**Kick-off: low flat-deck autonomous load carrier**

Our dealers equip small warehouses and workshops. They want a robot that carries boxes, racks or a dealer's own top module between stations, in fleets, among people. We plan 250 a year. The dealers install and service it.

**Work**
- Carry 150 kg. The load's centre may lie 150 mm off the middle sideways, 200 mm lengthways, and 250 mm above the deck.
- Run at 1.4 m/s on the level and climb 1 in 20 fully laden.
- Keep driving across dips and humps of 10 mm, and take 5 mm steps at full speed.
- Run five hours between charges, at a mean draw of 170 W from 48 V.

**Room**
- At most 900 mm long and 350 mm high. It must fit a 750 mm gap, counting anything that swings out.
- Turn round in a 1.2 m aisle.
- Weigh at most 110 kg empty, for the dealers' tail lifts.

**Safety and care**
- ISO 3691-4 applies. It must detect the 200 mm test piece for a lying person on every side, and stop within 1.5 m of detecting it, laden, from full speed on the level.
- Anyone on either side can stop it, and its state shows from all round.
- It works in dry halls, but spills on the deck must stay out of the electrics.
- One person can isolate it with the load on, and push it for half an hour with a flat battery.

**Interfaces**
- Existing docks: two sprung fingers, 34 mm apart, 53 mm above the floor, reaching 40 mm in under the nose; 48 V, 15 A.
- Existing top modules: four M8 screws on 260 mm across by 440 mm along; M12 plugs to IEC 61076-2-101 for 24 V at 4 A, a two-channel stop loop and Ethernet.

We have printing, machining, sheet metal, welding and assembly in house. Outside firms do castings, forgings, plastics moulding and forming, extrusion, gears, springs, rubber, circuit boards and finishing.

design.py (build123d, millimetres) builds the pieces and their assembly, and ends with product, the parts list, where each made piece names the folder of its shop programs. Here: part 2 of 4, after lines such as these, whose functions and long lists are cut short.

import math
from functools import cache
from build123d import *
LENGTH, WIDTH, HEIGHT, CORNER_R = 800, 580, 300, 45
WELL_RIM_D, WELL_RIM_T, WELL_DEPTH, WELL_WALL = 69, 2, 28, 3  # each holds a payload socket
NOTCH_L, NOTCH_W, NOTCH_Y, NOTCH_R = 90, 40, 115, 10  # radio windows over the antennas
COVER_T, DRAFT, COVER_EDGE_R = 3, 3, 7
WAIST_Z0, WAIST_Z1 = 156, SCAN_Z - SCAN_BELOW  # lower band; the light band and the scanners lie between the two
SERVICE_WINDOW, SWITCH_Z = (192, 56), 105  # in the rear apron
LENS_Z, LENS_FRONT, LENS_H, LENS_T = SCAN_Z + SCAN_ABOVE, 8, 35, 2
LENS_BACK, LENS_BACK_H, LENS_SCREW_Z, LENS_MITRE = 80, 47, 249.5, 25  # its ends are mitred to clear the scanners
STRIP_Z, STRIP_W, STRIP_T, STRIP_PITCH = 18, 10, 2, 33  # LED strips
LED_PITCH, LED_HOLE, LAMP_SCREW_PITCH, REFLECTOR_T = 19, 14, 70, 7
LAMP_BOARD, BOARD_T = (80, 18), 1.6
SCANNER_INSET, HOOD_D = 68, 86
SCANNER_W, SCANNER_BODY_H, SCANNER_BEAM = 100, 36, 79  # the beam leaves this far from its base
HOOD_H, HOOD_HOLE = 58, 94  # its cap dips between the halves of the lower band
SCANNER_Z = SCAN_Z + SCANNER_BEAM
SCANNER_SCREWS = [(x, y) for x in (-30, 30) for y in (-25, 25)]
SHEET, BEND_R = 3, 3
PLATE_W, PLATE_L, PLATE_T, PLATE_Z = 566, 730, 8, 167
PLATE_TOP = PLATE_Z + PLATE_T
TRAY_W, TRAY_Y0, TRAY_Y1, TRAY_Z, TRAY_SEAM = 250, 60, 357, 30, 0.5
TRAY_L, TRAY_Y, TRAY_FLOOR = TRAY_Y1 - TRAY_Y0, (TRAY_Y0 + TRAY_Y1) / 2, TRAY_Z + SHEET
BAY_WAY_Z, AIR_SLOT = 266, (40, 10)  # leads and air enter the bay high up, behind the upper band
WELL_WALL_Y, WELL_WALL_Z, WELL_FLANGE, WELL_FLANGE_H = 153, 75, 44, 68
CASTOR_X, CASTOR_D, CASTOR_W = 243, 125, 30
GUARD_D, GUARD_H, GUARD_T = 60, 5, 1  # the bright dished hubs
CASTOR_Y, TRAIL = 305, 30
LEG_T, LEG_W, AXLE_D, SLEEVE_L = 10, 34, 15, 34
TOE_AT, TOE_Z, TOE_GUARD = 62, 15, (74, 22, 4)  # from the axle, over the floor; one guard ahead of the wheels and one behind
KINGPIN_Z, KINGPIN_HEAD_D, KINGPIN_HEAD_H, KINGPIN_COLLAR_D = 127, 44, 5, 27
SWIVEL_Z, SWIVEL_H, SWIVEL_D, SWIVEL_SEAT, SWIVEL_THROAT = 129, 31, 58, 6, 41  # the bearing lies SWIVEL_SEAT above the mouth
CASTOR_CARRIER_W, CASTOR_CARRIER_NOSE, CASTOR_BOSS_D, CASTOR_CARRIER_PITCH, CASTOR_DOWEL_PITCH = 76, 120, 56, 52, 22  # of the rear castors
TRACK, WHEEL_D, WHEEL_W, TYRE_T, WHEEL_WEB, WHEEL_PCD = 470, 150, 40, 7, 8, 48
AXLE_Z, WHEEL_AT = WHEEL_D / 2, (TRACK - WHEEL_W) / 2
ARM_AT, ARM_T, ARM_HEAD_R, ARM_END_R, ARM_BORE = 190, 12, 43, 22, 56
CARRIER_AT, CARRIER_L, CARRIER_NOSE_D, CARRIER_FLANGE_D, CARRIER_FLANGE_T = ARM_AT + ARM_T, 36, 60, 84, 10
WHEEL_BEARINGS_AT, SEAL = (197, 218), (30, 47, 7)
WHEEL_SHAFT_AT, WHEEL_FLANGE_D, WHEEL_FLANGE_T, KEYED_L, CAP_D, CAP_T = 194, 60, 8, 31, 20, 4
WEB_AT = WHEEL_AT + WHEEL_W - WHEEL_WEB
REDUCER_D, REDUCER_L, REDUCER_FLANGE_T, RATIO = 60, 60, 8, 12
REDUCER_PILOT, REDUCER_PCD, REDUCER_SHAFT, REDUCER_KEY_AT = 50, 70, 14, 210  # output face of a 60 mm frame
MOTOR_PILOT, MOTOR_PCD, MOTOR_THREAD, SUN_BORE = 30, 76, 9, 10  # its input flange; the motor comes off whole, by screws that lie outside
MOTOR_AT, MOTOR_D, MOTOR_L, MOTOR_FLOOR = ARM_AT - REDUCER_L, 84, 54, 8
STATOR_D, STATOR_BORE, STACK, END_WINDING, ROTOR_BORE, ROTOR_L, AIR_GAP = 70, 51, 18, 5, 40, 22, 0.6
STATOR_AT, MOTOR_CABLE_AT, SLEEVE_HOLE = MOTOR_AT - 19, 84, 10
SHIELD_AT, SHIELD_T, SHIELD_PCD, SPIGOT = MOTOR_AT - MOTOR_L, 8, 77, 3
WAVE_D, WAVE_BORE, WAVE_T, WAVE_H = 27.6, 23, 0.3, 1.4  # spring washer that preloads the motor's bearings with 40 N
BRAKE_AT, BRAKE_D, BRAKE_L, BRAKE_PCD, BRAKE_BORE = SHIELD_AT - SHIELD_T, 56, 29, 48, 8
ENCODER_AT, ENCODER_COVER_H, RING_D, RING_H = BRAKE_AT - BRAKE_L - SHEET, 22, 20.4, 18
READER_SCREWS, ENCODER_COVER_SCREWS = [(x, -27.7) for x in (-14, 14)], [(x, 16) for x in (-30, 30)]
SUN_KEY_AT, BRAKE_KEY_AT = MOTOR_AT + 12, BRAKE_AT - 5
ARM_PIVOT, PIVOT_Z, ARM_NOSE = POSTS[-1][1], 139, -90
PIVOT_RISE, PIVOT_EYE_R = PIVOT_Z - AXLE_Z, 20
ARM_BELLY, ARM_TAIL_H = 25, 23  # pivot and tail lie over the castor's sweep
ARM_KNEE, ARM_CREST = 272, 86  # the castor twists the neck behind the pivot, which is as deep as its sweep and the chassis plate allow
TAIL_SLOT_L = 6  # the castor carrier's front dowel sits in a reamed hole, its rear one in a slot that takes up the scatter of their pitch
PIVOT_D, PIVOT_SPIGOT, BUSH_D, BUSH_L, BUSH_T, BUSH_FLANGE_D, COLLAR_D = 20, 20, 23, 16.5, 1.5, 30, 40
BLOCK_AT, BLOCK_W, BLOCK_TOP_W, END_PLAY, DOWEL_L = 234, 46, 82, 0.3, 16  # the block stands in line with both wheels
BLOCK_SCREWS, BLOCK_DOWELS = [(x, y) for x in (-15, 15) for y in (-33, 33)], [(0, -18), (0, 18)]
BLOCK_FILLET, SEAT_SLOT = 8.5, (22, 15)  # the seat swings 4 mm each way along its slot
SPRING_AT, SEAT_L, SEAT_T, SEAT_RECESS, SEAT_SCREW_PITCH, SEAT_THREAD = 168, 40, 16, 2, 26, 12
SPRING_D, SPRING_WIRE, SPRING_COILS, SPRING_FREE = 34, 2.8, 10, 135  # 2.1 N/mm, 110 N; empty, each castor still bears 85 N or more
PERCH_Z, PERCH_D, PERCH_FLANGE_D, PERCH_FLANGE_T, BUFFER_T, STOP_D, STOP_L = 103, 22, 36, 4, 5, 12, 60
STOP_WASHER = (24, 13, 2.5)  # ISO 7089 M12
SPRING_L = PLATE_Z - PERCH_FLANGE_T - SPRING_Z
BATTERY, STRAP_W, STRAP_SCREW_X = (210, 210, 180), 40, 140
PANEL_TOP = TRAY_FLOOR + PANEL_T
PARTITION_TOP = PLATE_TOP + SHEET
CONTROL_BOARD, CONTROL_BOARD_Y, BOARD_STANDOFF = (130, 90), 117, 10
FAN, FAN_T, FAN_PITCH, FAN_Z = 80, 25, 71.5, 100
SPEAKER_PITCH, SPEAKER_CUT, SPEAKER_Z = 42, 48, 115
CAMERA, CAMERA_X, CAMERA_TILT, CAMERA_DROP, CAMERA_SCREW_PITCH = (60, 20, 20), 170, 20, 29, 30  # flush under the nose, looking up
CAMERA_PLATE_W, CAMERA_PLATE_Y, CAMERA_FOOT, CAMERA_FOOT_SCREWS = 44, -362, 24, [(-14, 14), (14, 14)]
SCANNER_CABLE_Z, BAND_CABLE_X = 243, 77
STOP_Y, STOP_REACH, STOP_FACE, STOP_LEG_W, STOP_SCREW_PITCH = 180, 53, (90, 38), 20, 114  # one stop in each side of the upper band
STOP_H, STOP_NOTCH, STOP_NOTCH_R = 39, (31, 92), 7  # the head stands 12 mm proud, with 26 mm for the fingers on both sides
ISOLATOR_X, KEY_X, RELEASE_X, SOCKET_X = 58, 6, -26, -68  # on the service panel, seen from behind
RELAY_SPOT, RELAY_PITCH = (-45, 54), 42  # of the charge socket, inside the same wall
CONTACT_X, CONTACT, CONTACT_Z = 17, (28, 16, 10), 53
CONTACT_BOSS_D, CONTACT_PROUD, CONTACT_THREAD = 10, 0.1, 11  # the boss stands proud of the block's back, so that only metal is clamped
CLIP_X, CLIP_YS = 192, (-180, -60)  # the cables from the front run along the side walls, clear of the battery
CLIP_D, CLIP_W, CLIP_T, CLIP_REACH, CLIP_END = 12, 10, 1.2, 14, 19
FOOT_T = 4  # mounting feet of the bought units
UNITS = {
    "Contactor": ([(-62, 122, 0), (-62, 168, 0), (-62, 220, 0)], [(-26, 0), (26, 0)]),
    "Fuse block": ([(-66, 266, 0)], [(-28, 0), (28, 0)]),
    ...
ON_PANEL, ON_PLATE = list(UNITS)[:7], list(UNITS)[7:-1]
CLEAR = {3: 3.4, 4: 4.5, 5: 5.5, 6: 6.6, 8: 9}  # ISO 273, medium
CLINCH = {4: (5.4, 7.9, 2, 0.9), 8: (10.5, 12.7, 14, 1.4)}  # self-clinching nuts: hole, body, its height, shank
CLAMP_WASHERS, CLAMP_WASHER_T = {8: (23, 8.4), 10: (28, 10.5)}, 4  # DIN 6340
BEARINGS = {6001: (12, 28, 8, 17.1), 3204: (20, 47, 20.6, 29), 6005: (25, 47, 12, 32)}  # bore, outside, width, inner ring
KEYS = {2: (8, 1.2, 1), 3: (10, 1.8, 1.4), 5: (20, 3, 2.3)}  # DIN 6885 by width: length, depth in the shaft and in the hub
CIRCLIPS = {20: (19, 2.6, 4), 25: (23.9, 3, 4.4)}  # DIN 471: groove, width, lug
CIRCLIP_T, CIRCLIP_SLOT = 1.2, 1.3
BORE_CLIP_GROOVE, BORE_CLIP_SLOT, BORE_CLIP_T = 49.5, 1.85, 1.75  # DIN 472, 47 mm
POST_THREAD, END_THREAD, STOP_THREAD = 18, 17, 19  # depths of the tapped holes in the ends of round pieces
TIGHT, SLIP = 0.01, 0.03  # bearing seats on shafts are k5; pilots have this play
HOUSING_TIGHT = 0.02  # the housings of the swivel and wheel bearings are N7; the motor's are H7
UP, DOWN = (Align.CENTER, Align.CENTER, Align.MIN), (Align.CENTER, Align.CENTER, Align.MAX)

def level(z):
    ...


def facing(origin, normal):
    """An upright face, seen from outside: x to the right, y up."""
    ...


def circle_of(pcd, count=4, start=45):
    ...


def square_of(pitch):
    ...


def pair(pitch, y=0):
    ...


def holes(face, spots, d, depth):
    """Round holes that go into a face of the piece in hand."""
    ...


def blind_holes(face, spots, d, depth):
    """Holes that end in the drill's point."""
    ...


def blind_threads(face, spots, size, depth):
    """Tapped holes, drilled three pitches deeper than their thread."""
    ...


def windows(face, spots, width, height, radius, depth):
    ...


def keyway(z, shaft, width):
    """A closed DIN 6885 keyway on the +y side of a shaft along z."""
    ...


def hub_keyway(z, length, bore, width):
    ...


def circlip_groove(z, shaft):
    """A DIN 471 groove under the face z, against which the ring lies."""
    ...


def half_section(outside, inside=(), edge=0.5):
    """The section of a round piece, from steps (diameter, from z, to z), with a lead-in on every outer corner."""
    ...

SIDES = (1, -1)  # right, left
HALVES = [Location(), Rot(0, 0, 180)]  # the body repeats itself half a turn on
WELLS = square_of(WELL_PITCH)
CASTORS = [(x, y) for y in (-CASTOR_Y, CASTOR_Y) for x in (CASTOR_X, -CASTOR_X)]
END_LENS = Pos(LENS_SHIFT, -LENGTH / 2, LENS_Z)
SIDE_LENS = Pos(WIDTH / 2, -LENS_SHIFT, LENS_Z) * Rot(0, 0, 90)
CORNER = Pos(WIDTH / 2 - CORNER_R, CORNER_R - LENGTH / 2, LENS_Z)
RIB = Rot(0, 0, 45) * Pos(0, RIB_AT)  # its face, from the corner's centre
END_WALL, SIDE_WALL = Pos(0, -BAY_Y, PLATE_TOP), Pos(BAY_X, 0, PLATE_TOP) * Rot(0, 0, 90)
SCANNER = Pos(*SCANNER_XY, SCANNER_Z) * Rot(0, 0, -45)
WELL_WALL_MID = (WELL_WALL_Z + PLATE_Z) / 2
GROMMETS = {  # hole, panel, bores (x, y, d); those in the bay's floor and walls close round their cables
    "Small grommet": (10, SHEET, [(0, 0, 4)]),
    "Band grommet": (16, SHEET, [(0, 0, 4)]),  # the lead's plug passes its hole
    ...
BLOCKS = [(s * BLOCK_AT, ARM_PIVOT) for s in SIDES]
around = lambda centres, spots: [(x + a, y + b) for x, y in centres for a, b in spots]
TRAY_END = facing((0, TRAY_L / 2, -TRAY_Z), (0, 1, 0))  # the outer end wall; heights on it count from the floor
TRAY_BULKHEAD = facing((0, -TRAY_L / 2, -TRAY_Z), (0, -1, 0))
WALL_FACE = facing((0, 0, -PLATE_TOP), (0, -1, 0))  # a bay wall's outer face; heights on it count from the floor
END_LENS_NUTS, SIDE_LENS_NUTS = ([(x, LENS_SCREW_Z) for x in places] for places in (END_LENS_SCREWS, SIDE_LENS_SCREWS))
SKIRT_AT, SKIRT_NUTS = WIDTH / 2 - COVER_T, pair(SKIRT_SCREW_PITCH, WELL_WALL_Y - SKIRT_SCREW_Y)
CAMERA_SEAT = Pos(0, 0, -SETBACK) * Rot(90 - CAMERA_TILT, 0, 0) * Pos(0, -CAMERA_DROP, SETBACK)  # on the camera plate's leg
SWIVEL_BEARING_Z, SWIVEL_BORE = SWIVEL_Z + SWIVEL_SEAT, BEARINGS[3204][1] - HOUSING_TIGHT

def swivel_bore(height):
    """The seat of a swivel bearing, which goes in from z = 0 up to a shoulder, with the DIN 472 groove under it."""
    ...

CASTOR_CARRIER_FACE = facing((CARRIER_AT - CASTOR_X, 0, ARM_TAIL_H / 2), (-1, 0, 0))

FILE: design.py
@cache
def make_castor_carrier():
    """Holds a rear castor beside the arm's tail, on which its -x face lies."""
    with BuildPart() as carrier:
        with BuildSketch() as plan:
            with BuildLine():
                nose, half = CenterArc((0, 0), SWIVEL_D / 2, -CASTOR_CARRIER_NOSE / 2, CASTOR_CARRIER_NOSE), math.radians(CASTOR_CARRIER_NOSE / 2)
                flank = (SWIVEL_D / 2 - CASTOR_CARRIER_W / 2 * math.sin(half)) / math.cos(half)
                corners = [(flank, CASTOR_CARRIER_W / 2), (CARRIER_AT - CASTOR_X, CASTOR_CARRIER_W / 2)]
                Polyline(nose @ 1, *corners, *[(x, -y) for x, y in corners[::-1]], nose @ 0)
            make_face()
        extrude(plan.sketch, ARM_TAIL_H)
        with Locations(level(ARM_TAIL_H)):
            Cylinder(CASTOR_BOSS_D / 2, SWIVEL_H - ARM_TAIL_H, align=UP)
        swivel_bore(SWIVEL_H)
        blind_threads(CASTOR_CARRIER_FACE, pair(CASTOR_CARRIER_PITCH), 8, END_THREAD)
        blind_holes(CASTOR_CARRIER_FACE, pair(CASTOR_DOWEL_PITCH), 5, DOWEL_L / 2 + 2)
    return carrier.part


@cache
def make_kingpin():
    bore, _, width, _ = BEARINGS[3204]
    seat = SWIVEL_BEARING_Z - KINGPIN_Z
    with BuildPart() as pin:
        revolve(half_section([(KINGPIN_HEAD_D, 0, KINGPIN_HEAD_H), (KINGPIN_COLLAR_D, 0, seat), (bore + TIGHT, seat, SWIVEL_Z + SWIVEL_H - KINGPIN_Z)]), Axis.Z)
        circlip_groove(seat + width + CIRCLIP_SLOT, bore)
    return pin.part


@cache
def make_castor_leg():
    """Stands between the twin wheels; the origin is on their axle."""
    top = KINGPIN_Z - CASTOR_D / 2
    with BuildPart() as leg:
        with BuildSketch():
            with BuildLine():
                eye = CenterArc((0, 0), LEG_W / 2, 150, 180)
                Polyline(eye @ 1, (TRAIL + LEG_W / 2, top - 10), (TRAIL + LEG_W / 2, top), (TRAIL - LEG_W / 2, top), eye @ 0)
            make_face()
            low, high = TOE_Z - CASTOR_D / 2, TOE_GUARD[1]
            Polygon((0, 0), (TOE_AT, low + high), (TOE_AT, low), (0, -high), (-TOE_AT, low), (-TOE_AT, low + high), align=None)  # carries the toe guards
        extrude(amount=LEG_T)
        holes(level(LEG_T), [(0, 0)], AXLE_D, LEG_T)
    return leg.part


@cache
def make_toe_guard():
    """Welded across an end of the castor's leg, by its face z = 0."""
    width, height, thick = TOE_GUARD
    with BuildPart() as guard:
        with BuildSketch():
            RectangleRounded(width, height, 4)
        extrude(amount=thick)
    return guard.part


@cache
def make_castor_axle():
    half = LEG_T / 2 + SLEEVE_L - 0.4
    with BuildPart() as axle:
        revolve(half_section([(AXLE_D - SLIP, -half, half)]), Axis.Z)
        Cylinder((AXLE_D + 0.04) / 2, LEG_T - 1)  # pressed into the leg
        for end in (level(half), -level(-half)):
            blind_threads(end, [(0, 0)], 8, END_THREAD)
    return axle.part


# Suspension and drives

SEAT_SCREWS = around([(ARM_NOSE, 0)], pair(SEAT_SCREW_PITCH))
SEAT_W = 2 * (ARM_AT - SPRING_AT)
ARM_TAIL = SWIVEL_Z - AXLE_Z  # its lower edge, over the axle
TAIL_SCREWS, TAIL_DOWELS = (around([(CASTOR_Y, ARM_TAIL + ARM_TAIL_H / 2)], pair(pitch)) for pitch in (CASTOR_CARRIER_PITCH, CASTOR_DOWEL_PITCH))
PIVOT_CLIP_AT = BLOCK_AT + BLOCK_W / 2 + BUSH_T + END_PLAY + 1  # outside the shim
COLLAR_L = BLOCK_AT - BLOCK_W / 2 - BUSH_T - CARRIER_AT
SHAFT_END_AT, WAVE_AT = ENCODER_AT - RING_H, SHIELD_AT + SPIGOT - BEARINGS[6001][2] - WAVE_H


@cache
def make_swing_arm():
    """The axle is the origin, x runs to the rear and y up; one arm serves both sides."""
    top, nose, end = level(ARM_T), ARM_NOSE - ARM_END_R, CASTOR_Y + CASTOR_CARRIER_W / 2
    with BuildPart() as arm:
        with BuildSketch() as outline:
            Polygon((nose, -ARM_END_R / 1.5), (-ARM_BELLY, -ARM_HEAD_R), (ARM_BELLY, -ARM_HEAD_R), (ARM_KNEE, ARM_TAIL), (end, ARM_TAIL),
                    (end, ARM_TAIL + ARM_TAIL_H), (TAIL_SCREWS[0][0], ARM_CREST), (ARM_PIVOT - PIVOT_EYE_R, ARM_CREST), (-ARM_BELLY, ARM_HEAD_R),
                    (nose, ARM_END_R / 1.5), align=None)
            fillet([v for v in outline.vertices() if nose < v.X < end], 20)
            fillet([v for v in outline.vertices() if not nose + 0.1 < v.X < end - 0.1], 4)
        extrude(amount=ARM_T)
        holes(top, [(0, 0)], ARM_BORE, ARM_T)
        holes(top, [(ARM_PIVOT, PIVOT_RISE)], PIVOT_SPIGOT, ARM_T)
        chamfer([e for e in arm.edges().filter_by(GeomType.CIRCLE) if e.is_closed], 0.5)
        holes(top, circle_of(REDUCER_PCD), CLEAR[5], ARM_T)
        holes(top, SEAT_SCREWS, CLEAR[6], ARM_T)
        holes(top, TAIL_SCREWS, CLEAR[8], ARM_T)
        holes(top, TAIL_DOWELS[:1], 5, ARM_T)
        with BuildSketch(), Locations(TAIL_DOWELS[1]):
            SlotOverall(TAIL_SLOT_L, 5 + SLIP)
        extrude(amount=ARM_T, mode=Mode.SUBTRACT)
    return arm.part


@cache
def make_pivot_pin():
    """z = 0 lies on the arm's outer face."""
    clip = PIVOT_CLIP_AT - CARRIER_AT
    with BuildPart() as pin:
        revolve(half_section([(PIVOT_SPIGOT - SLIP, 0.4 - ARM_T, 0), (COLLAR_D, 0, COLLAR_L), (PIVOT_D - 0.04, COLLAR_L, clip + 4.4)]), Axis.Z)
        circlip_groove(clip + CIRCLIP_SLOT, PIVOT_D)
        blind_threads(-level(0.4 - ARM_T), [(0, 0)], 10, STOP_THREAD)
    return pin.part


@cache
def make_pivot_block():
    """A pillow block, screwed to the chassis plate from below; the origin is the middle of the pivot's bore, y is up."""
    rise = PLATE_Z - PIVOT_Z
    top = Plane((0, rise, 0), (0, 0, 1), (0, 1, 0))
    with BuildPart() as block:
        with BuildSketch() as outline:
            Rectangle(BLOCK_TOP_W, rise, align=(Align.CENTER, Align.MIN))
            Circle(PIVOT_EYE_R)
            fillet(outline.vertices().sort_by_distance((0, 0, 0))[:2], BLOCK_FILLET)
        extrude(amount=BLOCK_W / 2, both=True)
        holes(level(BLOCK_W / 2), [(0, 0)], BUSH_D, BLOCK_W)
        chamfer([e for e in block.edges().filter_by(GeomType.CIRCLE) if e.is_closed], 1)
        holes(top, BLOCK_SCREWS, CLEAR[6], rise)
        blind_holes(top, BLOCK_DOWELS, 5, DOWEL_L - PLATE_T + 2)
    return block.part


@cache
def make_spring_seat():
    """Screwed to the arm's nose by its +x face."""
    with BuildPart() as seat:
        Box(SEAT_W, SEAT_L, SEAT_T)
        holes(level(SEAT_T / 2), [(0, 0)], SPRING_D + 1, SEAT_RECESS)
        with BuildSketch():
            SlotOverall(*SEAT_SLOT, rotation=90)
        extrude(amount=SEAT_T, both=True, mode=Mode.SUBTRACT)
        blind_threads(facing((SEAT_W / 2, 0, 0), (1, 0, 0)), pair(SEAT_SCREW_PITCH), 6, SEAT_THREAD)
    return seat.part


@cache
def make_spring_perch():
    length = PLATE_Z - PERCH_Z
    with BuildPart() as perch:
        revolve(half_section([(PERCH_D, 0, length), (PERCH_FLANGE_D, length - PERCH_FLANGE_T, length)]), Axis.Z)
        blind_threads(level(length), [(0, 0)], 8, END_THREAD)
        blind_threads(-Plane.XY, [(0, 0)], 10, STOP_THREAD)
    return perch.part


def ring(outside, bore, height):
    with BuildPart() as washer:
        Cylinder(outside / 2, height, align=UP)
        holes(level(height), [(0, 0)], bore, height)
    return washer.part


@cache
def make_buffer():
    return ring(*STOP_WASHER[:2], BUFFER_T)


@cache
def make_suspension_spring():
    return ring(SPRING_D, SPRING_D - 2 * SPRING_WIRE, SPRING_L)


@cache
def make_hub_carrier():
    """Holds the wheel's bearings and centres the reducer; z = 0 lies on the arm's outer face."""
    _, outside, width, _ = BEARINGS[6005]
    inner, outer = (at - CARRIER_AT for at in WHEEL_BEARINGS_AT)
    seat, back = outside - HOUSING_TIGHT, 0.2 - ARM_T
    with BuildPart() as carrier:
        revolve(half_section([(ARM_BORE - SLIP, back, 0), (CARRIER_FLANGE_D, 0, CARRIER_FLANGE_T), (CARRIER_NOSE_D, 0, CARRIER_L)],
                             [(REDUCER_PILOT, back, back + 3.5), (seat, back, inner + width), (outside - 6, 0, outer), (seat, outer, CARRIER_L)]), Axis.Z)
        holes(level(CARRIER_FLANGE_T), circle_of(REDUCER_PCD), CLEAR[5], CARRIER_FLANGE_T)
    return carrier.part


@cache
def make_wheel_shaft():
    bore, _, width, _ = BEARINGS[6005]
    shoulder, web = WHEEL_BEARINGS_AT[1] + width - WHEEL_SHAFT_AT, WEB_AT - WHEEL_SHAFT_AT
    with BuildPart() as shaft:
        revolve(half_section([(bore + TIGHT, 0, shoulder), (SEAL[0], shoulder, web), (WHEEL_FLANGE_D, web - WHEEL_FLANGE_T, web),
                              (SEAL[0] - SLIP, web, web + SPIGOT)],
                             [(REDUCER_SHAFT, 0, KEYED_L), (CAP_D, KEYED_L, web + SPIGOT)]), Axis.Z)
        circlip_groove(WHEEL_BEARINGS_AT[0] - WHEEL_SHAFT_AT, bore)
        hub_keyway(0, KEYED_L + 1, REDUCER_SHAFT, 5)
        holes(level(web), circle_of(WHEEL_PCD), 6, WHEEL_FLANGE_T)
    return shaft.part


HUB_D, HUB_HOLE, HUB_HOLES = WHEEL_D - 2 * TYRE_T, 18, circle_of(90, 8, 0)


@cache
def make_drive_hub():
    """Dished over the hub carrier, so that the tread runs near the bearings."""
    web = WHEEL_W - WHEEL_WEB
    with BuildPart() as hub:
        revolve(half_section([(HUB_D, 0, WHEEL_W)], [(HUB_D - 16, 0, web), (SEAL[0], 0, WHEEL_W)]), Axis.Z)
        holes(level(WHEEL_W), circle_of(WHEEL_PCD), CLEAR[6], WHEEL_WEB)
        holes(level(WHEEL_W), HUB_HOLES, HUB_HOLE, WHEEL_WEB)
    return hub.part


def tread(outside, bore, width, edge):
    with BuildPart() as tyre:
        add(ring(outside, bore, width))
        fillet(tyre.edges().filter_by(GeomType.CIRCLE).group_by(SortBy.RADIUS)[-1], edge)
    return tyre.part


@cache
def make_drive_tyre():
    return tread(WHEEL_D, HUB_D, WHEEL_W - 2, 4)


@cache
def make_motor_housing():
    """z = 0 lies on the reducer; the stator is bonded in from the open end."""
    _, outside, width, _ = BEARINGS[6001]
    stator = STATOR_AT - MOTOR_AT
    with BuildPart() as housing:
        revolve(half_section([(MOTOR_D, -MOTOR_L, 0), (MOTOR_PILOT - SLIP, 0, SPIGOT)],
                             [(outside - 6, 0, SPIGOT), (outside, -width, 0), (STATOR_D - 2.6, stator, -MOTOR_FLOOR), (STATOR_D + 0.05, -MOTOR_L, stator)],
                             0.4), Axis.Z)
        blind_threads(Plane.XY, circle_of(MOTOR_PCD, start=0), 4, MOTOR_THREAD)
        blind_threads(-level(-MOTOR_L), circle_of(SHIELD_PCD), 3, 9)
        holes(facing((0, -MOTOR_D / 2, MOTOR_CABLE_AT - MOTOR_AT), (0, -1, 0)), [(0, 0)], SLEEVE_HOLE, MOTOR_D / 2)
    return housing.part


@cache
def make_rotor_shaft():
    bore, _, width, _ = BEARINGS[6001]
    collar, rear = STATOR_AT + 2 - MOTOR_AT, SHIELD_AT + SPIGOT - MOTOR_AT
    with BuildPart() as shaft:
        revolve(half_section([(SUN_BORE - SLIP, 0, 20), (bore + TIGHT, rear - width, 4), (16, rear, -width), (ROTOR_BORE + 3, collar, collar + 3),
                              (ROTOR_BORE - SLIP, collar - ROTOR_L, collar), (BRAKE_BORE - SLIP, SHAFT_END_AT - MOTOR_AT, rear)], edge=0.4), Axis.Z)
        keyway(SUN_KEY_AT - MOTOR_AT, SUN_BORE, 3)
        keyway(BRAKE_KEY_AT - MOTOR_AT, BRAKE_BORE, 2)
    return shaft.part


@cache
def make_end_shield():
    """Steel, because the brake's disc rubs on its back."""
    _, outside, width, _ = BEARINGS[6001]
    with BuildPart() as shield:
        revolve(half_section([(MOTOR_D, -SHIELD_T, 0), (STATOR_D, 0, SPIGOT)],
                             [(outside - 6, -SHIELD_T, 0), (outside, SPIGOT - width - WAVE_H, SPIGOT)], 0.4), Axis.Z)
        holes(Plane.XY, circle_of(SHIELD_PCD), CLEAR[3], SHIELD_T)
        holes(level(SPIGOT), circle_of(BRAKE_PCD, 3, 90), 3, SHIELD_T + SPIGOT)
    return shield.part


@cache
def make_encoder_plate():
    with BuildPart() as plate:
        add(ring(MOTOR_D, RING_D + 1.6, SHEET))
        holes(level(SHEET), circle_of(BRAKE_PCD, 3, 90), CLEAR[3], SHEET)
        holes(level(SHEET), READER_SCREWS + ENCODER_COVER_SCREWS, 3, SHEET)
    return plate.part


@cache
def make_encoder_cover():
    with BuildPart() as cover:
        Cylinder(MOTOR_D / 2, ENCODER_COVER_H, align=UP)
        chamfer(cover.edges().group_by(Axis.Z)[-1], 1)
        Cylinder(MOTOR_D / 2 - 2, ENCODER_COVER_H - 2, align=UP, mode=Mode.SUBTRACT)
        with Locations(*ENCODER_COVER_SCREWS):
            Cylinder(4.5, ENCODER_COVER_H - 1, align=UP)
        holes(level(ENCODER_COVER_H), ENCODER_COVER_SCREWS, CLEAR[3], ENCODER_COVER_H)
        windows(facing((0, -MOTOR_D / 2, 0), (0, -1, 0)), [(0, 0)], 9, 19, 4, 4)  # for the reader's cable
    return cover.part



HEADS = {"ISO4762": {3: (5.5, 3, 2.5), 4: (7, 4, 3), 5: (8.5, 5, 4), 6: (10, 6, 5), 8: (13, 8, 6), 10: (16, 10, 8)},
         "ISO7380": {3: (5.7, 1.65, 2), 4: (7.6, 2.2, 2.5), 5: (9.5, 2.75, 3), 8: (14, 4.4, 5)},
         "ISO7380-2": {4: (7.2, 2.2, 2.5)}, "ISO10642": {8: (17.9, 4.96, 5)}}  # head diameter, head height, key


def hex_socket(z, across, depth):
    with BuildSketch(level(z)) as outline:
        RegularPolygon(across / 2, 6, major_radius=False)
    extrude(outline.sketch, -depth, mode=Mode.SUBTRACT)


@cache
def make_screw(name):
    standard, size = name.split(" M")
    d, length = map(int, size.split("x"))
    head, height, key = HEADS[standard][d]
    with BuildPart() as screw:
        Cylinder(d / 2, length, align=DOWN)
        chamfer(screw.edges().group_by(Axis.Z)[0], 0.1 * d)
        if standard == "ISO10642":
            Cone(d / 2, head / 2, height, align=DOWN)
        else:
            Cylinder(head / 2, height, align=UP)
            fillet(screw.edges().group_by(Axis.Z)[-1], height * (0.1 if standard == "ISO4762" else 0.85))
        if standard == "ISO7380-2":
            Cylinder(4.7, 0.8, align=UP)  # its flange spreads the load on plastics
        hex_socket(0 if standard == "ISO10642" else height, key, 0.6 * height)
    return screw.part


@cache
def make_set_screw():
    with BuildPart() as screw:
        Cylinder(1.5, 4, align=DOWN)
        hex_socket(0, 1.5, 2)
    return screw.part


@cache
def make_stop_screw():
    with BuildPart() as screw:
        revolve(half_section([(18, STOP_L, STOP_L + 8), (STOP_D, 0, STOP_L), (7.9, -3, 0), (10, -16, -3)], edge=0.4), Axis.Z)
        hex_socket(STOP_L + 8, 6, 4.9)
    return screw.part


@cache
def make_nut(bore, across, height, over_collar=0):
    """With a collar, it has a nylon locking ring."""
    with BuildPart() as nut:
        with BuildSketch():
            RegularPolygon(across / 2, 6, major_radius=False)
        extrude(amount=height)
        if over_collar:
            Cylinder(across / 2 - 0.2, over_collar, align=UP)
        Cylinder(bore / 2, height + over_collar, align=UP, mode=Mode.SUBTRACT)
    return nut.part


@cache
def make_clinch_nut(size, floor=0):
    """With a floor, its far end is closed."""
    shank, body, height, depth = CLINCH[size]
    with BuildPart() as nut:
        revolve(half_section([(body, 0, height), (shank, -depth, 0)], [(size, -depth, height - floor)], 0), Axis.Z)
    return nut.part


@cache
def make_clinch_stud(size, length):
    with BuildPart() as stud:
        Cylinder(size / 2, length, align=UP)
        chamfer(stud.edges().group_by(Axis.Z)[-1], 0.45)
    return stud.part


@cache
def make_standoff(size, length):
    """Male-female; its stud points down."""
    across, stud = {3: (5.5, 6), 4: (7, 8)}[size]
    with BuildPart() as standoff:
        with BuildSketch():
            RegularPolygon(across / 2, 6, major_radius=False)
        extrude(amount=length)
        Cylinder(size / 2, stud, align=DOWN)
        holes(level(length), [(0, 0)], size, min(stud + 1, length - 2))
    return standoff.part


@cache
def make_washer(outside, bore, height):
    return ring(outside, bore, height)


@cache
def make_clamp_washer(size):
    return ring(*CLAMP_WASHERS[size], CLAMP_WASHER_T)


@cache
def make_lock_washer():
    with BuildPart() as washer:
        add(ring(9.2, 5.6, 1.2))
        with Locations(Location((4.6, 0, 0.6), (30, 0, 0))):
            Box(4.6, 0.3, 5, mode=Mode.SUBTRACT)
    return washer.part


LUG_REACH, LUG_H = 9, 12


@cache
def make_lug():
    """A ring terminal whose barrel is bent up at a right angle."""
    with BuildPart() as lug:
        with BuildSketch():
            Circle(5)
            Rectangle(LUG_REACH, 5, align=(Align.MIN, Align.CENTER))
            Circle(2.65, mode=Mode.SUBTRACT)
        extrude(amount=1)
        with Locations((LUG_REACH, 0)):
            Cylinder(2.5, LUG_H, align=UP)
    return lug.part


@cache
def make_wave_washer():
    wave = (WAVE_H - WAVE_T) / 2
    rim = lambda d: Edge.make_spline([(x, y, wave + wave * math.cos(3 * math.atan2(y, x))) for x, y in circle_of(d, 36, 0)], periodic=True)
    with BuildPart() as washer:
        extrude(Face.make_surface_from_curves(rim(WAVE_BORE), rim(WAVE_D)), WAVE_T, (0, 0, 1))
    return washer.part


CLIP_AXIS, CLIP_LEGS = CLIP_D / 2 + CLIP_T, 2 * CLIP_T + 0.2


@cache
def make_cable_clip():
    """The cables run along y; the screw is at +x."""
    loop, bend, upper = (CLIP_D + CLIP_T) / 2, 1 + CLIP_T / 2, CLIP_LEGS - CLIP_T / 2
    fall = math.asin((CLIP_AXIS - upper - bend) / (loop + bend))
    knee = (loop + bend) * math.cos(fall)
    with BuildPart() as clip:
        with BuildLine(Plane.XZ) as path:
            Line((CLIP_END, CLIP_T / 2), (0, CLIP_T / 2))
            CenterArc((0, CLIP_AXIS), loop, -90, -270 - math.degrees(fall))
            CenterArc((knee, upper + bend), bend, 180 - math.degrees(fall), 90 + math.degrees(fall))
            Line((knee, upper), (CLIP_END, upper))
        with BuildSketch(Plane((CLIP_END, 0, CLIP_T / 2), (0, 1, 0), (-1, 0, 0))) as band_section:
            Rectangle(CLIP_W, CLIP_T)
        sweep(band_section.sketch, path.line)
        holes(level(CLIP_LEGS), [(CLIP_REACH, 0)], 4.4, CLIP_LEGS)
        fillet(clip.edges().filter_by(Axis.Z).group_by(Axis.X)[-1], 0.4 * CLIP_W)
    return clip.part


@cache
def make_dowel():
    with BuildPart() as dowel:
        revolve(half_section([(5, 0, DOWEL_L)]), Axis.Z)
    return dowel.part


@cache
def make_bearing_ring(number, inner):
    bore, outside, width, parting = BEARINGS[number]
    with BuildPart() as race:
        revolve(half_section([(parting if inner else outside, 0, width)], [(bore if inner else parting + 0.6, 0, width)], 0.3), Axis.Z)
    return race.part


@cache
def make_key(width):
    with BuildPart() as key:
        with BuildSketch():
            SlotOverall(KEYS[width][0], width)
        extrude(amount=width)
    return key.part


@cache
def make_circlip(shaft):
    groove, width, lug = CIRCLIPS[shaft]
    with BuildPart() as clip:
        with BuildSketch():
            with Locations((0, 0.2 * width)):
                Circle(groove / 2 + 0.8 * width)
            Rectangle(12, groove / 2 + lug - 1, align=(Align.CENTER, Align.MAX))
            Circle(groove / 2, mode=Mode.SUBTRACT)
            Rectangle(4, shaft, align=(Align.CENTER, Align.MAX), mode=Mode.SUBTRACT)
        extrude(amount=CIRCLIP_T)
    return clip.part


@cache
def make_bore_circlip():
    width, lug, gap, outer = 4.4, 6.4, 7.3, BORE_CLIP_GROOVE / 2
    with BuildPart() as clip:
        with BuildSketch():
            Circle(outer)
            with Locations((0, -0.2 * width)):
                Circle(outer - 0.8 * width, mode=Mode.SUBTRACT)
            with Locations((0, -outer)):
                Rectangle(gap + 10, 2 * lug)
            Circle(outer, mode=Mode.INTERSECT)
            Rectangle(gap, 2 * outer, align=(Align.CENTER, Align.MAX), mode=Mode.SUBTRACT)
            with Locations(*pair(gap + 5, 4.2 - outer)):
                Circle(1.25, mode=Mode.SUBTRACT)  # for the pliers
        extrude(amount=BORE_CLIP_T)
    return clip.part


@cache
def make_pivot_bush():
    with BuildPart() as bush:
        revolve(half_section([(BUSH_D, BUSH_T - BUSH_L, 0), (BUSH_FLANGE_D, 0, BUSH_T)], [(PIVOT_D, -BUSH_L, BUSH_T)], 0.4), Axis.Z)
    return bush.part


@cache
def make_shaft_seal():
    """The air side lies on z = 0."""
    r, big, w = SEAL[0] / 2, SEAL[1] / 2, SEAL[2]
    with BuildPart() as seal:
        with BuildSketch(Plane.XZ):
            Polygon((r + 1.5, 0), (big - 0.6, 0), (big, 0.7), (big, w - 0.7), (big - 0.6, w), (big - 2.2, w), (big - 2.2, 2), (r + 2.4, 2), (r + 2.4, w - 0.4),
                    (r + 1.6, w - 0.4), (r, 5), (r + 1.4, 2), align=None)
        revolve(axis=Axis.Z)
    return seal.part


@cache
def make_sealing_cap():
    """Its closed side lies on z = 0."""
    with BuildPart() as cap:
        revolve(half_section([(CAP_D + 0.3, -CAP_T, 0)], [(CAP_D - 4, -CAP_T, -1.5)], 0.4), Axis.Z)
    return cap.part


@cache
def make_lead_sleeve():
    with BuildPart() as sleeve:
        revolve(half_section([(SLEEVE_HOLE + 0.4, 0, 8)], [(7, 0, 8)], 0.4), Axis.Z)
    return sleeve.part


@cache
def make_grommet(name):
    hole, panel, bores = GROMMETS[name]
    with BuildPart() as grommet:
        revolve(half_section([(hole + 4, 0, 2), (hole, -panel, 0), (hole + 2.4, -panel - 2, -panel)], edge=0.6), Axis.Z)
        for x, y, d in bores:
            holes(level(2), [(x, y)], d, panel + 4)
    return grommet.part


CASTOR_CENTRE_D, CASTOR_SLEEVE_D = CASTOR_D - 2 * 11, 20


@cache
def make_castor_tread():
    return tread(CASTOR_D, CASTOR_CENTRE_D, CASTOR_W, 5)


@cache
def make_castor_centre():
    """Die-cast centre with the outer rings of its two 6002 bearings."""
    with BuildPart() as centre:
        add(ring(CASTOR_CENTRE_D, CASTOR_SLEEVE_D + 0.6, CASTOR_W))
        for face in (level(CASTOR_W), -Plane.XY):
            with BuildSketch(face):
                Circle(CASTOR_CENTRE_D / 2 - 4)
                Circle(21, mode=Mode.SUBTRACT)
                with PolarLocations(CASTOR_CENTRE_D / 4, 6):
                    Rectangle(CASTOR_CENTRE_D / 2, 4, mode=Mode.SUBTRACT)
            extrude(amount=2.5 - CASTOR_W / 2, mode=Mode.SUBTRACT)
    return centre.part


@cache
def make_castor_sleeve():
    """The inner rings of a castor wheel's bearings, with their spacer."""
    with BuildPart() as sleeve:
        revolve(half_section([(CASTOR_SLEEVE_D, 0, SLEEVE_L)], [(AXLE_D, 0, SLEEVE_L)], 0.3), Axis.Z)
    return sleeve.part


@cache
def make_thread_guard():
    """A dished disc over a castor wheel's bearing; it lies on the axle's washer at z = 0."""
    flat, bore = CLAMP_WASHERS[8]
    inside = [(bore / 2, 0), (flat / 2 + GUARD_T, 0), (GUARD_D / 2, -GUARD_H)]
    with BuildPart() as guard:
        with BuildSketch(Plane.XZ):
            Polygon(*inside, *[(r, z + GUARD_T) for r, z in inside[::-1]], align=None)
        revolve(axis=Axis.Z)
    return guard.part


@cache
def make_reducer_housing():
    """z = 0 is the output face."""
    with BuildPart() as housing:
        with BuildSketch():
            RectangleRounded(REDUCER_D + 2, REDUCER_D + 2, 5)
        extrude(amount=-REDUCER_FLANGE_T)
        revolve(half_section([(REDUCER_D, -REDUCER_L, 0), (MOTOR_D, -REDUCER_L, REDUCER_FLANGE_T - REDUCER_L), (REDUCER_PILOT - SLIP, 0, SPIGOT)]), Axis.Z)
        revolve(half_section([(17.2, -10, SPIGOT), (44, -46, -10), (20.2, -REDUCER_L, -46), (MOTOR_PILOT, -REDUCER_L, 3.5 - REDUCER_L)], edge=0), Axis.Z,
                mode=Mode.SUBTRACT)
        holes(Plane.XY, circle_of(REDUCER_PCD), 5, REDUCER_FLANGE_T)
        holes(-level(-REDUCER_L), circle_of(MOTOR_PCD, start=0), CLEAR[4], REDUCER_FLANGE_T)
    return housing.part


@cache
def make_reducer_carrier():
    """The output shaft with its planet carrier and planets."""
    with BuildPart() as carrier:
        revolve(half_section([(42, -24, -10.2), (17, -24, SPIGOT), (REDUCER_SHAFT - TIGHT, 0, 33)], edge=0.4), Axis.Z)
        with Locations(level(-24)), PolarLocations(14.5, 3):
            Cylinder(7.2, 21, align=DOWN)
        keyway(REDUCER_KEY_AT - ARM_AT, REDUCER_SHAFT, 5)
    return carrier.part

@cache
def make_reducer_sun():
    with BuildPart() as sun:
        revolve(half_section([(20, -56, -45.5), (14.2, -46, -25)], [(SUN_BORE, -56, -39)], 0.3), Axis.Z)
        hub_keyway(-56, 17, SUN_BORE, 3)
    return sun.part


@cache
def make_stator_stack():
    with BuildPart() as stack:
        add(ring(STATOR_D, STATOR_BORE, STACK))
        with PolarLocations(STATOR_BORE / 2, 18):
            Box(2.4, 1.2, STACK, align=UP, mode=Mode.SUBTRACT)  # slot mouths
    return stack.part


@cache
def make_stator_windings():
    with BuildPart() as windings:
        revolve(half_section([(STATOR_D - 4, -END_WINDING, 0), (STATOR_D - 4, STACK, STACK + END_WINDING)], [(STATOR_BORE + 2.6, -STACK, 2 * STACK)], 0),
                Axis.Z)
        with Locations((0, 0, -END_WINDING), (0, 0, STACK + END_WINDING)), PolarLocations(STATOR_D / 2 - 5, 18):
            Box(10, 1, 1.5 * END_WINDING, mode=Mode.SUBTRACT)  # between the coils
    return windings.part


@cache
def make_hall_board():
    """Lies on the end windings; the phase and sensor leads start from it."""
    with BuildPart() as board:
        add(ring(STATOR_D - 6, STATOR_BORE + 1, 1.2))
        with Locations((0, 6 - STATOR_D / 2, 1.2)):
            Box(14, 4, 5, align=UP)
    return board.part


@cache
def make_motor_rotor():
    outside = STATOR_BORE - 2 * AIR_GAP
    with BuildPart() as rotor:
        add(ring(outside, ROTOR_BORE, ROTOR_L))
        with PolarLocations(outside / 2, 20):
            Box(5.4, 0.5, ROTOR_L, align=UP, mode=Mode.SUBTRACT)  # between the magnets
    return rotor.part


BRAKE_DISC, BRAKE_PLATE, BRAKE_GAP, BRAKE_HUB = 5, 3, 0.15, 14
BRAKE_SCREWS = circle_of(BRAKE_PCD, 3, 90)


@cache
def make_brake_body():
    low = BRAKE_DISC + BRAKE_PLATE + BRAKE_GAP
    with BuildPart() as body:
        revolve(half_section([(BRAKE_D, low, BRAKE_L)], [(BRAKE_HUB + 1, 0, BRAKE_L)]), Axis.Z)
        with Locations(*BRAKE_SCREWS):
            Cylinder(2.75, low + 1, align=UP)  # spacer sleeves
        holes(level(BRAKE_L), BRAKE_SCREWS, 3.2, BRAKE_L)
    return body.part


@cache
def make_brake_armature():
    with BuildPart() as plate:
        add(ring(BRAKE_D - 1, BRAKE_HUB + 1, BRAKE_PLATE))
        holes(level(BRAKE_PLATE), BRAKE_SCREWS, 5.9, BRAKE_PLATE)
    return plate.part


@cache
def make_brake_disc():
    with BuildPart() as disc:
        revolve(half_section([(BRAKE_PCD - 7.5, 0, BRAKE_DISC), (BRAKE_HUB, 0, 10)], [(BRAKE_BORE, 0, 10)], 0.3), Axis.Z)
        hub_keyway(0, 10, BRAKE_BORE, 2)
    return disc.part


@cache
def make_dust_ring():
    """Stretched over the brake's open gap; drawn a little into it."""
    return ring(BRAKE_D + 3, BRAKE_D - 0.4, 13)


SET_SCREWS = [Pos(0, 0, 14) * Rot(0, 0, turn) * Rot(0, 90, 0) * Pos(0, 0, (BRAKE_BORE - SLIP) / 2 + 4) for turn in (0, 90)]


@cache
def make_encoder_ring():
    with BuildPart() as hub:
        revolve(half_section([(RING_D, 0, 10), (15, 0, RING_H)], [(BRAKE_BORE, 0, RING_H)], 0.3), Axis.Z)
        for place in SET_SCREWS:
            holes(Plane(place), [(0, 0)], 3, 6)
    return hub.part


@cache
def make_encoder_reader():
    face = RING_D / 2 + 0.5
    with BuildPart() as reader:
        with BuildSketch(), Locations((0, -face - 12.5)):
            RectangleRounded(35, 25, 1.5)
        extrude(amount=10)
        holes(level(10), READER_SCREWS, CLEAR[3], 10)
        holes(level(10), READER_SCREWS, 5.8, 3.2)
        with Locations(facing((0, -face - 25, 5), (0, -1, 0))):
            Cylinder(3.4, 4, align=UP)  # the cable's sleeve
    return reader.part


@cache
def make_scanner_body():
    """Hangs from z = 0; its plug points back, along +y."""
    with BuildPart() as body:
        with BuildSketch() as plan:
            Circle(SCANNER_W / 2)
            Rectangle(SCANNER_W, SCANNER_W / 2, align=(Align.CENTER, Align.MIN))
            fillet(plan.vertices().group_by(Axis.Y)[-1], 8)
        extrude(amount=-SCANNER_BODY_H)
        chamfer(body.edges().group_by(Axis.Z)[0], 2)
        with Locations((0, SCANNER_W / 2, SCANNER_CABLE_Z - SCANNER_Z)):
            Box(44, 16, 14)
        holes(Plane.XY, SCANNER_SCREWS, 5, 9)
    return body.part


@cache
def make_scanner_hood():
    with BuildPart() as hood:
        Cone(HOOD_D / 2, HOOD_D / 2 - 5, HOOD_H - 6, align=DOWN)
        with Locations((0, 0, -HOOD_H)):
            Cylinder(HOOD_D / 2, 6, align=UP)
        fillet(hood.edges().group_by(Axis.Z)[0], 3)
    return hood.part


@cache
def make_camera():
    """Looks along +z from its back at z = 0."""
    with BuildPart() as camera:
        with BuildSketch():
            SlotOverall(*CAMERA[:2])
        extrude(amount=CAMERA[2])
        windows(level(CAMERA[2]), [(0, 0)], CAMERA[0] - 8, CAMERA[1] - 6, 6, 0.6)
        holes(level(CAMERA[2]), [(-20, 0), (-8, 0), (4, 0), (20, 0)], 7, 2)
        holes(-Plane.XY, pair(CAMERA_SCREW_PITCH), 3, 6)
    return camera.part


BATTERY_PLUG = (60, 70, 18)  # place on the lid, and height


@cache
def make_battery():
    top = level(BATTERY[2])
    with BuildPart() as battery:
        with BuildSketch():
            RectangleRounded(*BATTERY[:2], 10)
        extrude(amount=BATTERY[2])
        chamfer(battery.edges().group_by(Axis.Z)[-1], 2)
        windows(top, [(0, -62), (-45, 62)], 90, 28, 10, 18)  # grips
        with Locations(top), Locations(BATTERY_PLUG[:2]):
            Box(36, 48, BATTERY_PLUG[2], align=UP)  # quick-release plug
        with Locations(top), Locations((72, -62)):
            Box(20, 34, 6, align=UP)  # breaker
            Box(8, 10, 14, align=UP)
    return battery.part


def feet(name, width, spots=None):
    """The base plate of a bought unit, with its screw holes."""
    spots = spots or UNITS[name][1]
    with BuildSketch() as outline:
        RectangleRounded(2 * max(x for x, _ in spots) + 10, width, 3)
        with Locations(*spots):
            Circle(CLEAR[4] / 2, mode=Mode.SUBTRACT)
    extrude(outline.sketch, FOOT_T)


def terminals(z, spots, size):
    """Plugs or screw terminals that stand on a unit."""
    with Locations(level(z)), Locations(*spots):
        Box(*size, align=UP)


def fins(z, count, pitch, length, depth):
    with Locations(level(z)), GridLocations(pitch, 1, count, 1):
        Box(pitch / 2, length, depth, align=DOWN, mode=Mode.SUBTRACT)


@cache
def make_contactor():
    with BuildPart() as unit:
        feet("Contactor", 24)
        Cylinder(20, 54, align=UP)
        chamfer(unit.edges().group_by(Axis.Z)[-1], 2)
        with Locations(level(54)), Locations(*pair(20)):
            Cylinder(6, 6, align=UP)
        terminals(54, [(0, 0)], (2, 30, 10))
        terminals(54, [(-7, 13)], (8, 5, 6))  # coil
    return unit.part


RELAY_H, RELAY_PLUGS = 26, [(x, y) for y in (-7, 7) for x in (-8, 8)]


@cache
def make_charge_relay():
    with BuildPart() as unit:
        feet("Charge relay", 16, pair(RELAY_PITCH))
        Box(28, 26, RELAY_H, align=UP)
        terminals(RELAY_H, RELAY_PLUGS, (10, 8, 6))
    return unit.part


BRAKE_RELAY_H, BRAKE_RELAY_PLUGS = 24, [(x, y) for y in (-10, 10) for x in (-13, 0, 13)]


@cache
def make_brake_relay():
    with BuildPart() as unit:
        feet("Brake relay", 20)
        Box(40, 34, BRAKE_RELAY_H, align=UP)
        terminals(BRAKE_RELAY_H, BRAKE_RELAY_PLUGS, (10, 8, 6))
    return unit.part


STANDBY_H, STANDBY_PLUGS = 50, [(-30, 0), (44, 0)]


@cache
def make_standby_battery():
    with BuildPart() as unit:
        feet("Standby battery", 24)
        Box(110, 28, STANDBY_H, align=UP)
        terminals(STANDBY_H, STANDBY_PLUGS, (12, 10, 6))
    return unit.part


@cache
def make_main_fuse():
    with BuildPart() as unit:
        feet("Main fuse", 24)
        Box(46, 24, 22, align=UP)
        with Locations(level(22)), Locations(*pair(30)):
            Cylinder(5, 6, align=UP)
        terminals(22, [(0, 0)], (16, 12, 8))
    return unit.part


BRANCH_STUD, BRANCH_WAYS = (0, -10), [(x, 12) for x in (-15, -5, 5, 15)]


@cache
def make_fuse_block():
    with BuildPart() as unit:
        feet("Fuse block", 24)
        Box(46, 36, 22, align=UP)
        with Locations(level(22)), Locations(BRANCH_STUD):
            Cylinder(5, 6, align=UP)
        terminals(22, BRANCH_WAYS, (7, 6, 6))
        terminals(22, [(x, 2) for x, _ in BRANCH_WAYS], (4, 11, 8))  # blade fuses
    return unit.part


CONVERTER_PLUGS = [(-20, 28), (20, 28), (0, -28)]


@cache
def make_converter():
    with BuildPart() as unit:
        feet("Converter 24 V", 30)
        Box(72, 72, 32, align=UP)
        fins(32, 9, 7.5, 40, 12)
        terminals(32, CONVERTER_PLUGS, (22, 10, 8))
    return unit.part


def resistor(name, length, width):
    with BuildPart() as unit:
        feet(name, width)
        Box(length, width, width, align=UP)
        with Locations(level(width)), GridLocations(1, width / 4, 1, 3):
            Box(length - 20, 1.5, 3, align=DOWN, mode=Mode.SUBTRACT)
        terminals(width, pair(length - 8), (6, 6, 4))
    return unit.part


@cache
def make_brake_resistor():
    return resistor("Brake resistor", 66, 26)


@cache
def make_precharge_resistor():
    with BuildPart() as unit:
        add(resistor("Precharge resistor", 30, 16))
        terminals(12, [(0, 0)], (8, 10, 8))  # the relay's coil
    return unit.part


@cache
def make_return_bar():
    with BuildPart() as unit:
        feet("Return bar", 18)
        Box(64, 18, 20, align=UP)
        with Locations(level(20)), GridLocations(13, 1, 5, 1):
            Cylinder(4, 5, align=UP)
    return unit.part


DRIVE_H, DRIVE_PLUGS = 30, [(x, y) for y in (-26, 26) for x in (-34, -12, 12, 34)]


@cache
def make_servo_drive():
    with BuildPart() as unit:
        feet("Servo drive", 72)
        Box(100, 72, DRIVE_H, align=UP)
        fins(DRIVE_H, 11, 8, 30, 6)
        terminals(DRIVE_H, DRIVE_PLUGS, (18, 10, 8))
    return unit.part


SAFETY_H, SAFETY_PLUGS = 44, [(x, y) for y in (-20, 20) for x in range(-63, 64, 14)]


@cache
def make_safety_controller():
    with BuildPart() as unit:
        feet("Safety controller", 30)
        Box(146, 58, SAFETY_H, align=UP)
        terminals(SAFETY_H, SAFETY_PLUGS, (12, 10, 6))
    return unit.part


ROUTER_H, ROUTER_PLUGS = 26, [(x, y) for y in (-20, 20) for x in (-32, -16, 0, 16, 32)]


@cache
def make_router():
    with BuildPart() as unit:
        feet("Router", 30)
        Box(82, 58, ROUTER_H, align=UP)
        terminals(ROUTER_H, ROUTER_PLUGS, (14, 12, 6))
    return unit.part


COMPUTER_H, COMPUTER_PLUGS = 48, [(x, -48) for x in (-66, -44, -22, 0, 22, 44, 66)]


@cache
def make_computer():
    with BuildPart() as unit:
        feet("Computer", 90)
        Box(170, 116, COMPUTER_H, align=UP)
        with Locations(level(COMPUTER_H)), Locations((0, 14)), GridLocations(8, 1, 20, 1):
            Box(4, 92, 12, align=DOWN, mode=Mode.SUBTRACT)
        terminals(COMPUTER_H, COMPUTER_PLUGS, (16, 12, 6))
    return unit.part


@cache
def make_fan_frame():
    """Blows toward -z."""
    with BuildPart() as frame:
        with BuildSketch(Plane.XY, level(FAN_T - 4)):
            RectangleRounded(FAN, FAN, 3.5)
        extrude(amount=4)
        Cylinder(FAN / 2 - 0.2, FAN_T, align=UP)
        with Locations(*square_of(FAN_PITCH)):
            Cylinder(4, FAN_T, align=UP)  # closed corners carry the screws
        Cylinder(38.2, FAN_T, align=UP, mode=Mode.SUBTRACT)
        Cylinder(17.5, 3, align=UP)
        with PolarLocations(28, 4):
            Box(23, 4, 3, align=UP)
        holes(level(FAN_T), square_of(FAN_PITCH), 4.3, FAN_T)
    return frame.part


@cache
def make_fan_rotor():
    with BuildPart() as rotor:
        with Locations((0, 0, 3.4)):
            Cylinder(17.5, FAN_T - 4, align=UP)
        with PolarLocations(26, 7), Locations((0, 0, 14)):
            Box(20, 19, 1.2, rotation=(42, 0, 0))
    return rotor.part


@cache
def make_speaker():
    """The flange's back lies on z = 0."""
    with BuildPart() as speaker:
        with BuildSketch():
            RectangleRounded(52, 52, 6)
        extrude(amount=1)
        Cone(19, 22.5, 18, align=DOWN)
        Cylinder(20, 32, align=DOWN)
        with Locations((0, 0, 1)):
            Cone(8, 21, 14, align=DOWN, mode=Mode.SUBTRACT)
        holes(level(1), square_of(SPEAKER_PITCH), CLEAR[3], 1)
    return speaker.part


@cache
def make_switch_barrel():
    """The fixed part of a 22 mm panel switch; its bezel seats on z = 0."""
    with BuildPart() as barrel:
        revolve(half_section([(29.5, 0, 11), (22, -14, 0)], [(19.3, 1, 11)], 0.8), Axis.Z)
    return barrel.part


@cache
def make_switch_nut():
    with BuildPart() as nut:
        add(ring(29, 22, 5))
        holes(level(5), circle_of(29, 12), 2.4, 5)
    return nut.part


SWITCH_DEPTH = 47


@cache
def make_switch_contacts():
    with BuildPart() as block:
        with Locations((0, 0, -14)):
            Box(29.5, 29.5, 6, align=DOWN)
        with Locations(level(-20)), Locations(*pair(10)):
            Box(9.7, 38, SWITCH_DEPTH - 20, align=DOWN)
        holes(-level(-SWITCH_DEPTH), [(x, y) for x in (-5, 5) for y in (-14, 14)], 6, 2)  # terminal screws
    return block.part


@cache
def make_stop_head():
    with BuildPart() as head:
        with Locations((0, 0, 20)):
            Cylinder(20, STOP_H - 20, align=UP)
        fillet(head.edges().group_by(Axis.Z)[-1], 9)
        with Locations((0, 0, 6)):
            Cylinder(9.5, 15, align=UP)
    return head.part


@cache
def make_release_handle():
    with BuildPart() as handle:
        revolve(half_section([(19, 1.1, 12), (27, 12, 15)], edge=0.6), Axis.Z)
        with BuildSketch(level(15)):
            SlotOverall(25, 8, rotation=90)
        extrude(amount=13)
        fillet(handle.edges().group_by(Axis.Z)[-1], 2)
    return handle.part


@cache
def make_switch_key():
    with BuildPart() as lock:
        revolve(half_section([(19, 1.1, 11.5)], edge=0.6), Axis.Z)
        with BuildSketch(Plane.YZ):
            with Locations((0, 17)):
                Rectangle(8, 12)
            with Locations((0, 32)):
                RectangleRounded(24, 20, 7)
            with Locations((0, 37)):
                Circle(2.5, mode=Mode.SUBTRACT)
        extrude(amount=1, both=True)
    return lock.part


ISOLATOR_DEPTH = 60


@cache
def make_isolator_contacts():
    with BuildPart() as block:
        with BuildSketch(level(-14)):
            RectangleRounded(44, 44, 5)
        extrude(amount=14 - ISOLATOR_DEPTH)
        holes(-level(-ISOLATOR_DEPTH), pair(24), 9, 2)  # terminal screws
    return block.part


@cache
def make_isolator_handle():
    with BuildPart() as handle:
        revolve(half_section([(19, 1.1, 12), (30, 12, 16)], edge=0.6), Axis.Z)
        with BuildSketch(level(16)):
            SlotOverall(40, 11, rotation=90)
        extrude(amount=20)
        fillet(handle.edges().group_by(Axis.Z)[-1], 2)
        holes(facing((5.5, 12, 28), (1, 0, 0)), [(0, 0)], 6.5, 11)  # for a padlock
    return handle.part


SOCKET_TAIL, SOCKET_PINS = 15, square_of(3.9)


@cache
def make_socket():  # without the keys of its coding
    """M12 panel socket, M16 x 1.5, fitted from the front."""
    with BuildPart() as socket:
        revolve(half_section([(20, 0, 4), (16, -SOCKET_TAIL, 0)], [(12, -5, 4)], 0.4), Axis.Z)
        with Locations((0, 0, -5)):
            Cylinder(4.2, 8.5, align=UP)
        holes(level(3.5), SOCKET_PINS, 1.2, 6)
    return socket.part


@cache
def make_socket_cap():
    """Screws into a socket's mouth, which lies on z = 0."""
    with BuildPart() as cap:
        revolve(half_section([(17, 0, 7), (12, -6, 0)], [(9, -6, 0)], 0.4), Axis.Z)
        holes(level(7), circle_of(17.6, 12), 2, 5)  # grip
    return cap.part


@cache
def make_bridging_plug():
    """Screws in like a cap, and stays under the deck's face; its pins are linked in pairs."""
    with BuildPart() as plug:
        revolve(half_section([(17, 0, 18), (12, -6, 0)], [(9, -6, 0)], 0.4), Axis.Z)
        holes(level(18), circle_of(17.6, 12), 2, 12)  # grip
        with Locations(*SOCKET_PINS):
            Cylinder(0.5, 5.5, align=DOWN)
    return plug.part


@cache
def make_antenna():
    """Stub antenna on an SMA bulkhead, 1/4-36."""
    with BuildPart() as antenna:
        revolve(half_section([(11, 0, 14), (9, 14, 56), (6.35, -11, 0)], edge=0.8), Axis.Z)
    return antenna.part


@cache
def make_led_strip(length):
    with BuildPart() as strip:
        Box(length, STRIP_W, 0.6, align=UP)
        with GridLocations(STRIP_PITCH, 1, length // STRIP_PITCH, 1):
            Box(5, 5, STRIP_T, align=UP)
    return strip.part


# Where everything sits


def on(place, spots):
    place = place.location if isinstance(place, Plane) else place
    return [place * Pos(*spot) for spot in spots]


def at(places, *steps):
    """Each of the steps from each of the places; a number is a step along z."""
    return [place * (Pos(0, 0, step) if isinstance(step, (int, float)) else step) for place in places for step in steps]


def spots_at(places, z, spots, flip=False):
    return [place * Pos(x, y, z) * (FLIP if flip else Location()) for place in places for x, y in spots]


FLIP = Rot(0, 180, 0)
FLOOR = [Location()]
AXLES = [Pos(0, 0, AXLE_Z) * Rot(0, 90 * s, 0) for s in SIDES]  # z runs outward along the axle
MOTORS = [axle * Rot(0, 0, -90 * s) for axle, s in zip(AXLES, SIDES)]  # the leads, at -y, point up
PIVOTS = at([Pos(0, ARM_PIVOT, PIVOT_RISE)], *AXLES)
ARMS = [facing((s * (ARM_AT + ARM_T / 2) - ARM_T / 2, 0, AXLE_Z), (1, 0, 0)).location for s in SIDES]
PIVOT_BLOCKS = [facing((*spot, PIVOT_Z), (s, 0, 0)).location for spot, s in zip(BLOCKS, SIDES)]
STATORS, BRAKES, ENCODERS = (at(at(MOTORS, station), FLIP) for station in (STATOR_AT, BRAKE_AT, ENCODER_AT))
SWIVELS = on(Location(), CASTORS)
CASTOR_CARRIERS = [swivel * half * Pos(0, 0, SWIVEL_Z) for swivel, half in zip(SWIVELS[2:], HALVES)]
CASTOR_CARRIER_FACES = at(CASTOR_CARRIERS, CASTOR_CARRIER_FACE.location)
CASTOR_AXLES = at(SWIVELS, Pos(0, -TRAIL, CASTOR_D / 2) * facing((0, 0, 0), (1, 0, 0)).location)
CASTOR_WHEELS = at(at(CASTOR_AXLES, 0, FLIP), LEG_T / 2)
TOE_GUARDS = at(CASTOR_AXLES, *[Pos(s * TOE_AT, TOE_Z + TOE_GUARD[1] / 2 - CASTOR_D / 2, 0) * Rot(0, 90 * s, 0) for s in SIDES])
SCANNERS = at(HALVES, SCANNER)
END_WALLS, SIDE_WALLS = at(HALVES, END_WALL), at(HALVES, SIDE_WALL)
END_FACES, SIDE_FACES = at(END_WALLS, WALL_FACE.location), at(SIDE_WALLS, WALL_FACE.location)
FRONT_TRAY, REAR_TRAY = (half * Pos(0, TRAY_Y, TRAY_Z) for half in HALVES[::-1])
NOSE, TAIL = FRONT_TRAY * TRAY_END.location, REAR_TRAY * TRAY_END.location
APRON_POSTS = (40, 30)  # the rear apron stands back, so that fingers reach the service panel
APRONS = [half * facing((0, -TRAY_Y1 - post - COVER_T, WAIST_Z0), (0, -1, 0)).location for half, post in zip(HALVES, APRON_POSTS)]
SKIRTS = at(HALVES, facing((WIDTH / 2, 0, WAIST_Z0), (1, 0, 0)).location)
SKIRT_WALLS = [Plane((s * SKIRT_AT, end * WELL_WALL_Y, WELL_WALL_MID), (s, 0, 0), (0, -end, 0)).location for end in (-1, 1) for s in SIDES]
SKIRT_FLANGES = at(SKIRT_WALLS, Plane.YZ.location)
CAMERA_PLATE = Pos(CAMERA_X, CAMERA_PLATE_Y, PLATE_Z)
CAMERA_BACK = CAMERA_PLATE * CAMERA_SEAT
FAN_SEAT = REAR_TRAY * TRAY_BULKHEAD.location * Pos(0, FAN_Z, -SHEET) * FLIP
STOP_BRACKETS = at(SIDE_FACES, Pos(STOP_Y, BAY_WAY_Z, STOP_REACH - SHEET))
STOPS = at(STOP_BRACKETS, Pos(0, 0, SHEET) * Rot(0, 0, 90))
SERVICE = TAIL * Pos(0, SWITCH_Z, SHEET)  # the panel's outer face
ISOLATOR, KEY_SWITCH, RELEASE, CHARGE_SOCKET = (SERVICE * Pos(x, 0) for x in (ISOLATOR_X, KEY_X, RELEASE_X, SOCKET_X))
RELAY = TAIL * Pos(*RELAY_SPOT, -SHEET) * FLIP
PORTS = spots_at(FLOOR, HEIGHT - WELL_DEPTH + WELL_WALL, WELLS)
ANTENNAS = at(SIDE_FACES, Pos(-NOTCH_Y, BAY_WAY_Z))
CONTACTS = NOSE * Pos(0, CONTACT_Z)
BOSSES = at(at([CONTACTS * half for half in HALVES], Pos(-CONTACT_X, 0, -CONTACT_PROUD)), FLIP)  # their ends; z runs into the tray
BOARD_SEAT = Pos(0, CONTROL_BOARD_Y, PARTITION_TOP + BOARD_STANDOFF)
LAMP_BACK = -COVER_T - REFLECTOR_T - BOARD_T
END_STRIP_L, LONG_STRIP_L, CORNER_STRIP_L = (leds * STRIP_PITCH for leds in (10, 16, 1))
END_STRIP, LONG_STRIP = (lens * facing((s * 20, LENS_BACK - LENS_T, STRIP_Z), (0, -1, 0)).location for lens, s in zip((END_LENS, SIDE_LENS), SIDES))
CORNER_STRIP = CORNER * RIB * facing((0, 0, STRIP_Z), (0, -1, 0)).location
CLIPS = [Pos(s * CLIP_X, y, PLATE_TOP) * Rot(0, 0, 90 + 90 * s) for s in SIDES for y in CLIP_YS]
LENS_FIXINGS = [p for end, side in zip(END_FACES, SIDE_FACES) for p in on(end, END_LENS_NUTS) + on(side, SIDE_LENS_NUTS)]


def unit_places(name):
    z = PANEL_TOP if name in ON_PANEL else PLATE_TOP if name in ON_PLATE else PARTITION_TOP
    return [Pos(x, y, z) * Rot(0, 0, turn) for x, y, turn in UNITS[name][0]]


def key_place(station, shaft, width):
    return Plane((0, shaft / 2 - KEYS[width][1], station), (0, 0, 1), (0, 1, 0)).location
